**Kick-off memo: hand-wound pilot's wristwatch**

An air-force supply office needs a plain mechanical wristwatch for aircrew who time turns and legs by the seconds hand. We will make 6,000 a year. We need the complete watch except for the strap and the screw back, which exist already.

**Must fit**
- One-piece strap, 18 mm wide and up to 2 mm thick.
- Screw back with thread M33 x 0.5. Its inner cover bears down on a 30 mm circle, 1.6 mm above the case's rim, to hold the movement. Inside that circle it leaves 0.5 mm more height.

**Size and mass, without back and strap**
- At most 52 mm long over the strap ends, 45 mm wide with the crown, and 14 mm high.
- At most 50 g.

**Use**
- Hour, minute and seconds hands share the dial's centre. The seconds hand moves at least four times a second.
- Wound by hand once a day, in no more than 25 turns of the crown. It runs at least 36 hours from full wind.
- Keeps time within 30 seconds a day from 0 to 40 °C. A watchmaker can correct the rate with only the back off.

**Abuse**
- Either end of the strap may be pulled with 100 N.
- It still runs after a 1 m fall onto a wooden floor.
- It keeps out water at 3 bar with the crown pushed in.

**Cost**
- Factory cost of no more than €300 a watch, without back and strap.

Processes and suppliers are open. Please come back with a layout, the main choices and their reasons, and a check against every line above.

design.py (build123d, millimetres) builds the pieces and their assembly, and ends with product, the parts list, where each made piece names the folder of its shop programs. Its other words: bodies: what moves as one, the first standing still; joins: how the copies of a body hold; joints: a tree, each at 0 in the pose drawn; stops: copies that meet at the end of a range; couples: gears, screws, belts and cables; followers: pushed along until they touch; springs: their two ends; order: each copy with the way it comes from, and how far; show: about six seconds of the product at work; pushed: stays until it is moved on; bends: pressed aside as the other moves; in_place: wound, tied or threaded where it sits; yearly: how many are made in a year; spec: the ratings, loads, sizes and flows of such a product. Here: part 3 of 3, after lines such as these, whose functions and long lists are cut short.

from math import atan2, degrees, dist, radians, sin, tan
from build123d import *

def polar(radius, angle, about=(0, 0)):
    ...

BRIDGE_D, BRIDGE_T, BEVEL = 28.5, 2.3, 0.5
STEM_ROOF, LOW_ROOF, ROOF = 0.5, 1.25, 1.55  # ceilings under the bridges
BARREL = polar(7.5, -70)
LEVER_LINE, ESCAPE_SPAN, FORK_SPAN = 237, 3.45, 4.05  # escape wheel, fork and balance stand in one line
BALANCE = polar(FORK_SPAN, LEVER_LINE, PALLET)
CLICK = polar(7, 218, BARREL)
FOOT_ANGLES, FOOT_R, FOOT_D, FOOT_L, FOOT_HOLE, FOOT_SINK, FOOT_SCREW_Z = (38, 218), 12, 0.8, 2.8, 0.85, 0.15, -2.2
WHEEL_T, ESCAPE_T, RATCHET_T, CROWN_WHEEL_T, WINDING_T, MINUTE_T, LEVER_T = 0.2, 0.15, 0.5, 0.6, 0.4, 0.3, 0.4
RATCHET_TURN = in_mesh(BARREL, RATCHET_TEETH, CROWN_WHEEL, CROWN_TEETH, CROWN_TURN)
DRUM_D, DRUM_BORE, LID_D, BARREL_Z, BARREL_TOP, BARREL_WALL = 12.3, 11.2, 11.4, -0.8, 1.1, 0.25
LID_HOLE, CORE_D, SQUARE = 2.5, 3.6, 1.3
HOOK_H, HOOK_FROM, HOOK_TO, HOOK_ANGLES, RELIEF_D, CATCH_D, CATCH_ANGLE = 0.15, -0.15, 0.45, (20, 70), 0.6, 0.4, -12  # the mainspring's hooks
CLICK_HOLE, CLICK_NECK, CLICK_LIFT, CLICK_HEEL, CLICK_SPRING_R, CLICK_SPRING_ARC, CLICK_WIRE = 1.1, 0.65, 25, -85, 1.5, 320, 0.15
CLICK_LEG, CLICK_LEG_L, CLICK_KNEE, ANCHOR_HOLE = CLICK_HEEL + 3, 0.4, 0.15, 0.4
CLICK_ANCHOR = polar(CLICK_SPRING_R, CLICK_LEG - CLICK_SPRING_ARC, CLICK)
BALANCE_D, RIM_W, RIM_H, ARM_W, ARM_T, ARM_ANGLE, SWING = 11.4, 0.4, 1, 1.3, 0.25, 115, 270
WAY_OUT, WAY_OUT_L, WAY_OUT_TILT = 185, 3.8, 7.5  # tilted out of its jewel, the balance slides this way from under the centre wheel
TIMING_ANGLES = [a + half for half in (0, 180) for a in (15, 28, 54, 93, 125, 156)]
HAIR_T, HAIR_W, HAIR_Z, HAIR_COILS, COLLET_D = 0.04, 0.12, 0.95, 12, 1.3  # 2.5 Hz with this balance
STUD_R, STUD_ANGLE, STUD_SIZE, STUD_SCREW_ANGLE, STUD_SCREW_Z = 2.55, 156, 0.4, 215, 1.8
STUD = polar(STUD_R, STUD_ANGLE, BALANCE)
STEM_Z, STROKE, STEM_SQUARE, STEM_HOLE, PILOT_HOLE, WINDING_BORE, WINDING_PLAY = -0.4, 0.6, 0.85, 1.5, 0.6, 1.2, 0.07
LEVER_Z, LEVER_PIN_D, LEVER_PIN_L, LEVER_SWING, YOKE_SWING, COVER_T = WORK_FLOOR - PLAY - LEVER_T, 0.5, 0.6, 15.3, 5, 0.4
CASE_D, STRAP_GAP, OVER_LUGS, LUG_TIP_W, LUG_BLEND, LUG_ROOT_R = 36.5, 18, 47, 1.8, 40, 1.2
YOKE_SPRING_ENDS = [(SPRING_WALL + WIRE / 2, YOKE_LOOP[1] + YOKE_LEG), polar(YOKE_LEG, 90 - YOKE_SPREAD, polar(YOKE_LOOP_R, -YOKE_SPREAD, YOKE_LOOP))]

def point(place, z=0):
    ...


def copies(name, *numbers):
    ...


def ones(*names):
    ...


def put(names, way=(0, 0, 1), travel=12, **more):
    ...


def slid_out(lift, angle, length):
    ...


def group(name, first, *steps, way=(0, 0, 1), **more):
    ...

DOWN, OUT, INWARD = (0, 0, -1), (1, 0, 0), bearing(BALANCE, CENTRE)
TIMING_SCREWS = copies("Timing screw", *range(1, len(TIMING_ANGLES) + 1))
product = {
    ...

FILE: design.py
    "springs": [
        {"copy": "Mainspring-1", "from": ["ratchet", point(polar(CORE_D / 2, RATCHET_TURN + HOOK_ANGLES[0], BARREL))], "to": ["barrel", point(polar(DRUM_BORE / 2, RATCHET_TURN + CATCH_ANGLE, BARREL))]},
        {"copy": "Hairspring-1", "from": ["balance", point(polar(COLLET_D / 2, STUD_ANGLE, BALANCE), HAIR_Z)], "to": ["frame", point(STUD, HAIR_Z)]},
        {"copy": "Click spring-1", "from": ["frame", point(CLICK_ANCHOR, LOW_ROOF)], "to": ["click", point(polar(CLICK_SPRING_R, CLICK_LEG, CLICK), BRIDGE_T)]},
        {"copy": "Yoke spring-1", "from": ["frame", point(YOKE_SPRING_ENDS[0], LEVER_Z + LEVER_T / 2)], "to": ["yoke", point(YOKE_SPRING_ENDS[1], LEVER_Z + LEVER_T / 2)]},
    ],
    "order": [
        {"group": "movement", "steps": [
            {"put": ones("Main plate")},
            put(copies("Jewel", 1, 2, 3, 4)),
            put(["Shock block-2", "Shock jewel-2", "Shock spring-2"], DOWN),
            *group("escape", ones("Escape wheel"), put(ones("Escape collet"), travel=0.4), put(ones("Escape pinion"))),
            *group("fourth", ones("Fourth pinion"), put(ones("Fourth wheel"), DOWN)),
            *group("third", ones("Third pinion"), put(ones("Third wheel"), DOWN)),
            *group("barrel", ones("Barrel"), put(ones("Barrel arbor")), {"put": ones("Mainspring"), "in_place": "wound"}, put(ones("Barrel lid"))),
            *group("centre", ones("Centre pinion"), put(ones("Centre wheel"))),
            *group("train bridge", ones("Train bridge"), put(["Jewel-5", "Jewel-6", "Third jewel-1"], DOWN)),
            *group("barrel bridge", ones("Barrel bridge"), put(ones("Centre jewel"), DOWN)),
            put(copies("Bridge screw", 1, 2, 3, 4, 5)),
            put(ones("Click spring", "Crown wheel")), put(ones("Click", "Crown wheel core")),
            put(["Click screw-1", *copies("Sunk screw", 1, 2)]),
            put(ones("Ratchet wheel")), put(ones("Ratchet screw")),
            *group("stem pinions", ones("Winding pinion"), put(ones("Sliding pinion"), (-1, 0, 0)), way=DOWN),
            put(ones("Setting lever"), DOWN),
            put(ones("Yoke", "Setting wheel", "Cannon pinion"), DOWN), put(ones("Yoke spring"), DOWN),
            *group("minute wheel", ones("Minute pinion"), put(ones("Minute wheel")), way=DOWN),
            put(ones("Setting lever spring"), DOWN), put(copies("Cover screw", 1, 2), DOWN),
            *group("fork", ones("Pallet fork"), put(ones("Pallet arbor", "Entry stone", "Exit stone")), put(ones("Guard pin"), DOWN), path=slid_out(1.2, LEVER_LINE - 30, 3)),
            *group("pallet cock", ones("Pallet cock"), put(["Jewel-7"], DOWN), path=slid_out(0.6, LEVER_LINE - 30, 2)),
            put(["Sunk screw-3"]),
            *group("balance", ones("Balance staff"), put(ones("Balance")), put(ones("Roller"), DOWN), put(ones("Impulse pin"), DOWN),
                   *[put([name], [*polar(1, ARM_ANGLE + a), 0], 2) for name, a in zip(TIMING_SCREWS, TIMING_ANGLES)],
                   *group("hairspring", ones("Hairspring"), put(ones("Collet", "Stud"))),
                   turn={"at": point(polar(6, INWARD, BALANCE), -1.9), "axis": [*polar(1, INWARD + 90), 0], "angle": WAY_OUT_TILT},
                   path=[[*polar(WAY_OUT_L, WAY_OUT), 0.4], [0, 0, 10]]),
            *group("balance cock", ones("Balance cock"), *group("regulator", ones("Regulator"), put(["Curb pin-1"], DOWN), put(["Curb pin-2"], DOWN)),
                   put(ones("Shock block", "Shock jewel", "Shock spring"))),
            put(["Bridge screw-6"]),
            put(ones("Stud screw"), [*polar(1, STUD_SCREW_ANGLE), 0], 2),
            put(ones("Seconds spring")), put(ones("Seconds pinion")),
            *group("driving wheel", ones("Driving hub"), put(ones("Driving wheel"), DOWN)),
            *group("seconds cock", ones("Seconds cock"), put(["Jewel-8"], DOWN)),
            put(ones("Cock screw")),
            put(ones("Hour wheel"), DOWN), put(ones("Dial washer"), DOWN),
            *group("dial", ones("Dial"), put(copies("Dial foot", 1, 2)), way=DOWN),  # the feet are soldered on before the dial is painted
            *[put([f"Dial screw-{n}"], [*polar(1, a), 0], 3) for n, a in enumerate(FOOT_ANGLES, 1)],
            put(ones("Hour hand"), DOWN), put(ones("Minute hand"), DOWN),
            *group("seconds hand", ones("Seconds hand"), put(ones("Seconds pipe"), travel=0.4), way=DOWN),
            put(ones("Casing ring")), put(copies("Casing screw", 1, 2))]},
        {"put": ones("Case")},
        put(copies("Strap bar", 1, 2), OUT, 25), put(ones("Stem tube"), OUT),
        *group("crystal", ones("Crystal"), put(ones("Tension ring")), way=DOWN),
        put(["@movement"], travel=15),
        # The lever's screw is already in, but slack, and lets the lever tilt out of the stem's way
        *group("stem", ones("Crown"), put(ones("Crown seal"), (-1, 0, 0)), put(ones("Stem"), (-1, 0, 0)), way=OUT, travel=15, aside={"Setting lever-1": [0, 0, -0.35]}),
        put(ones("Lever screw")),
    ],
    "show": [
        {"move": {"stem.turn": -360}, "seconds": 1.5},
        *[{"move": {"balance": side * SWING}, "seconds": 0.4} for side in (1, -1) * 4],
        *[{"move": {"stem.slide": STROKE * third / 3}, "seconds": 0.3, "steady": True} for third in (1, 2, 3, 2, 1, 0)],
    ],
    "spec": {"size": [None, OVER_LUGS, None], "grams": 44},
}
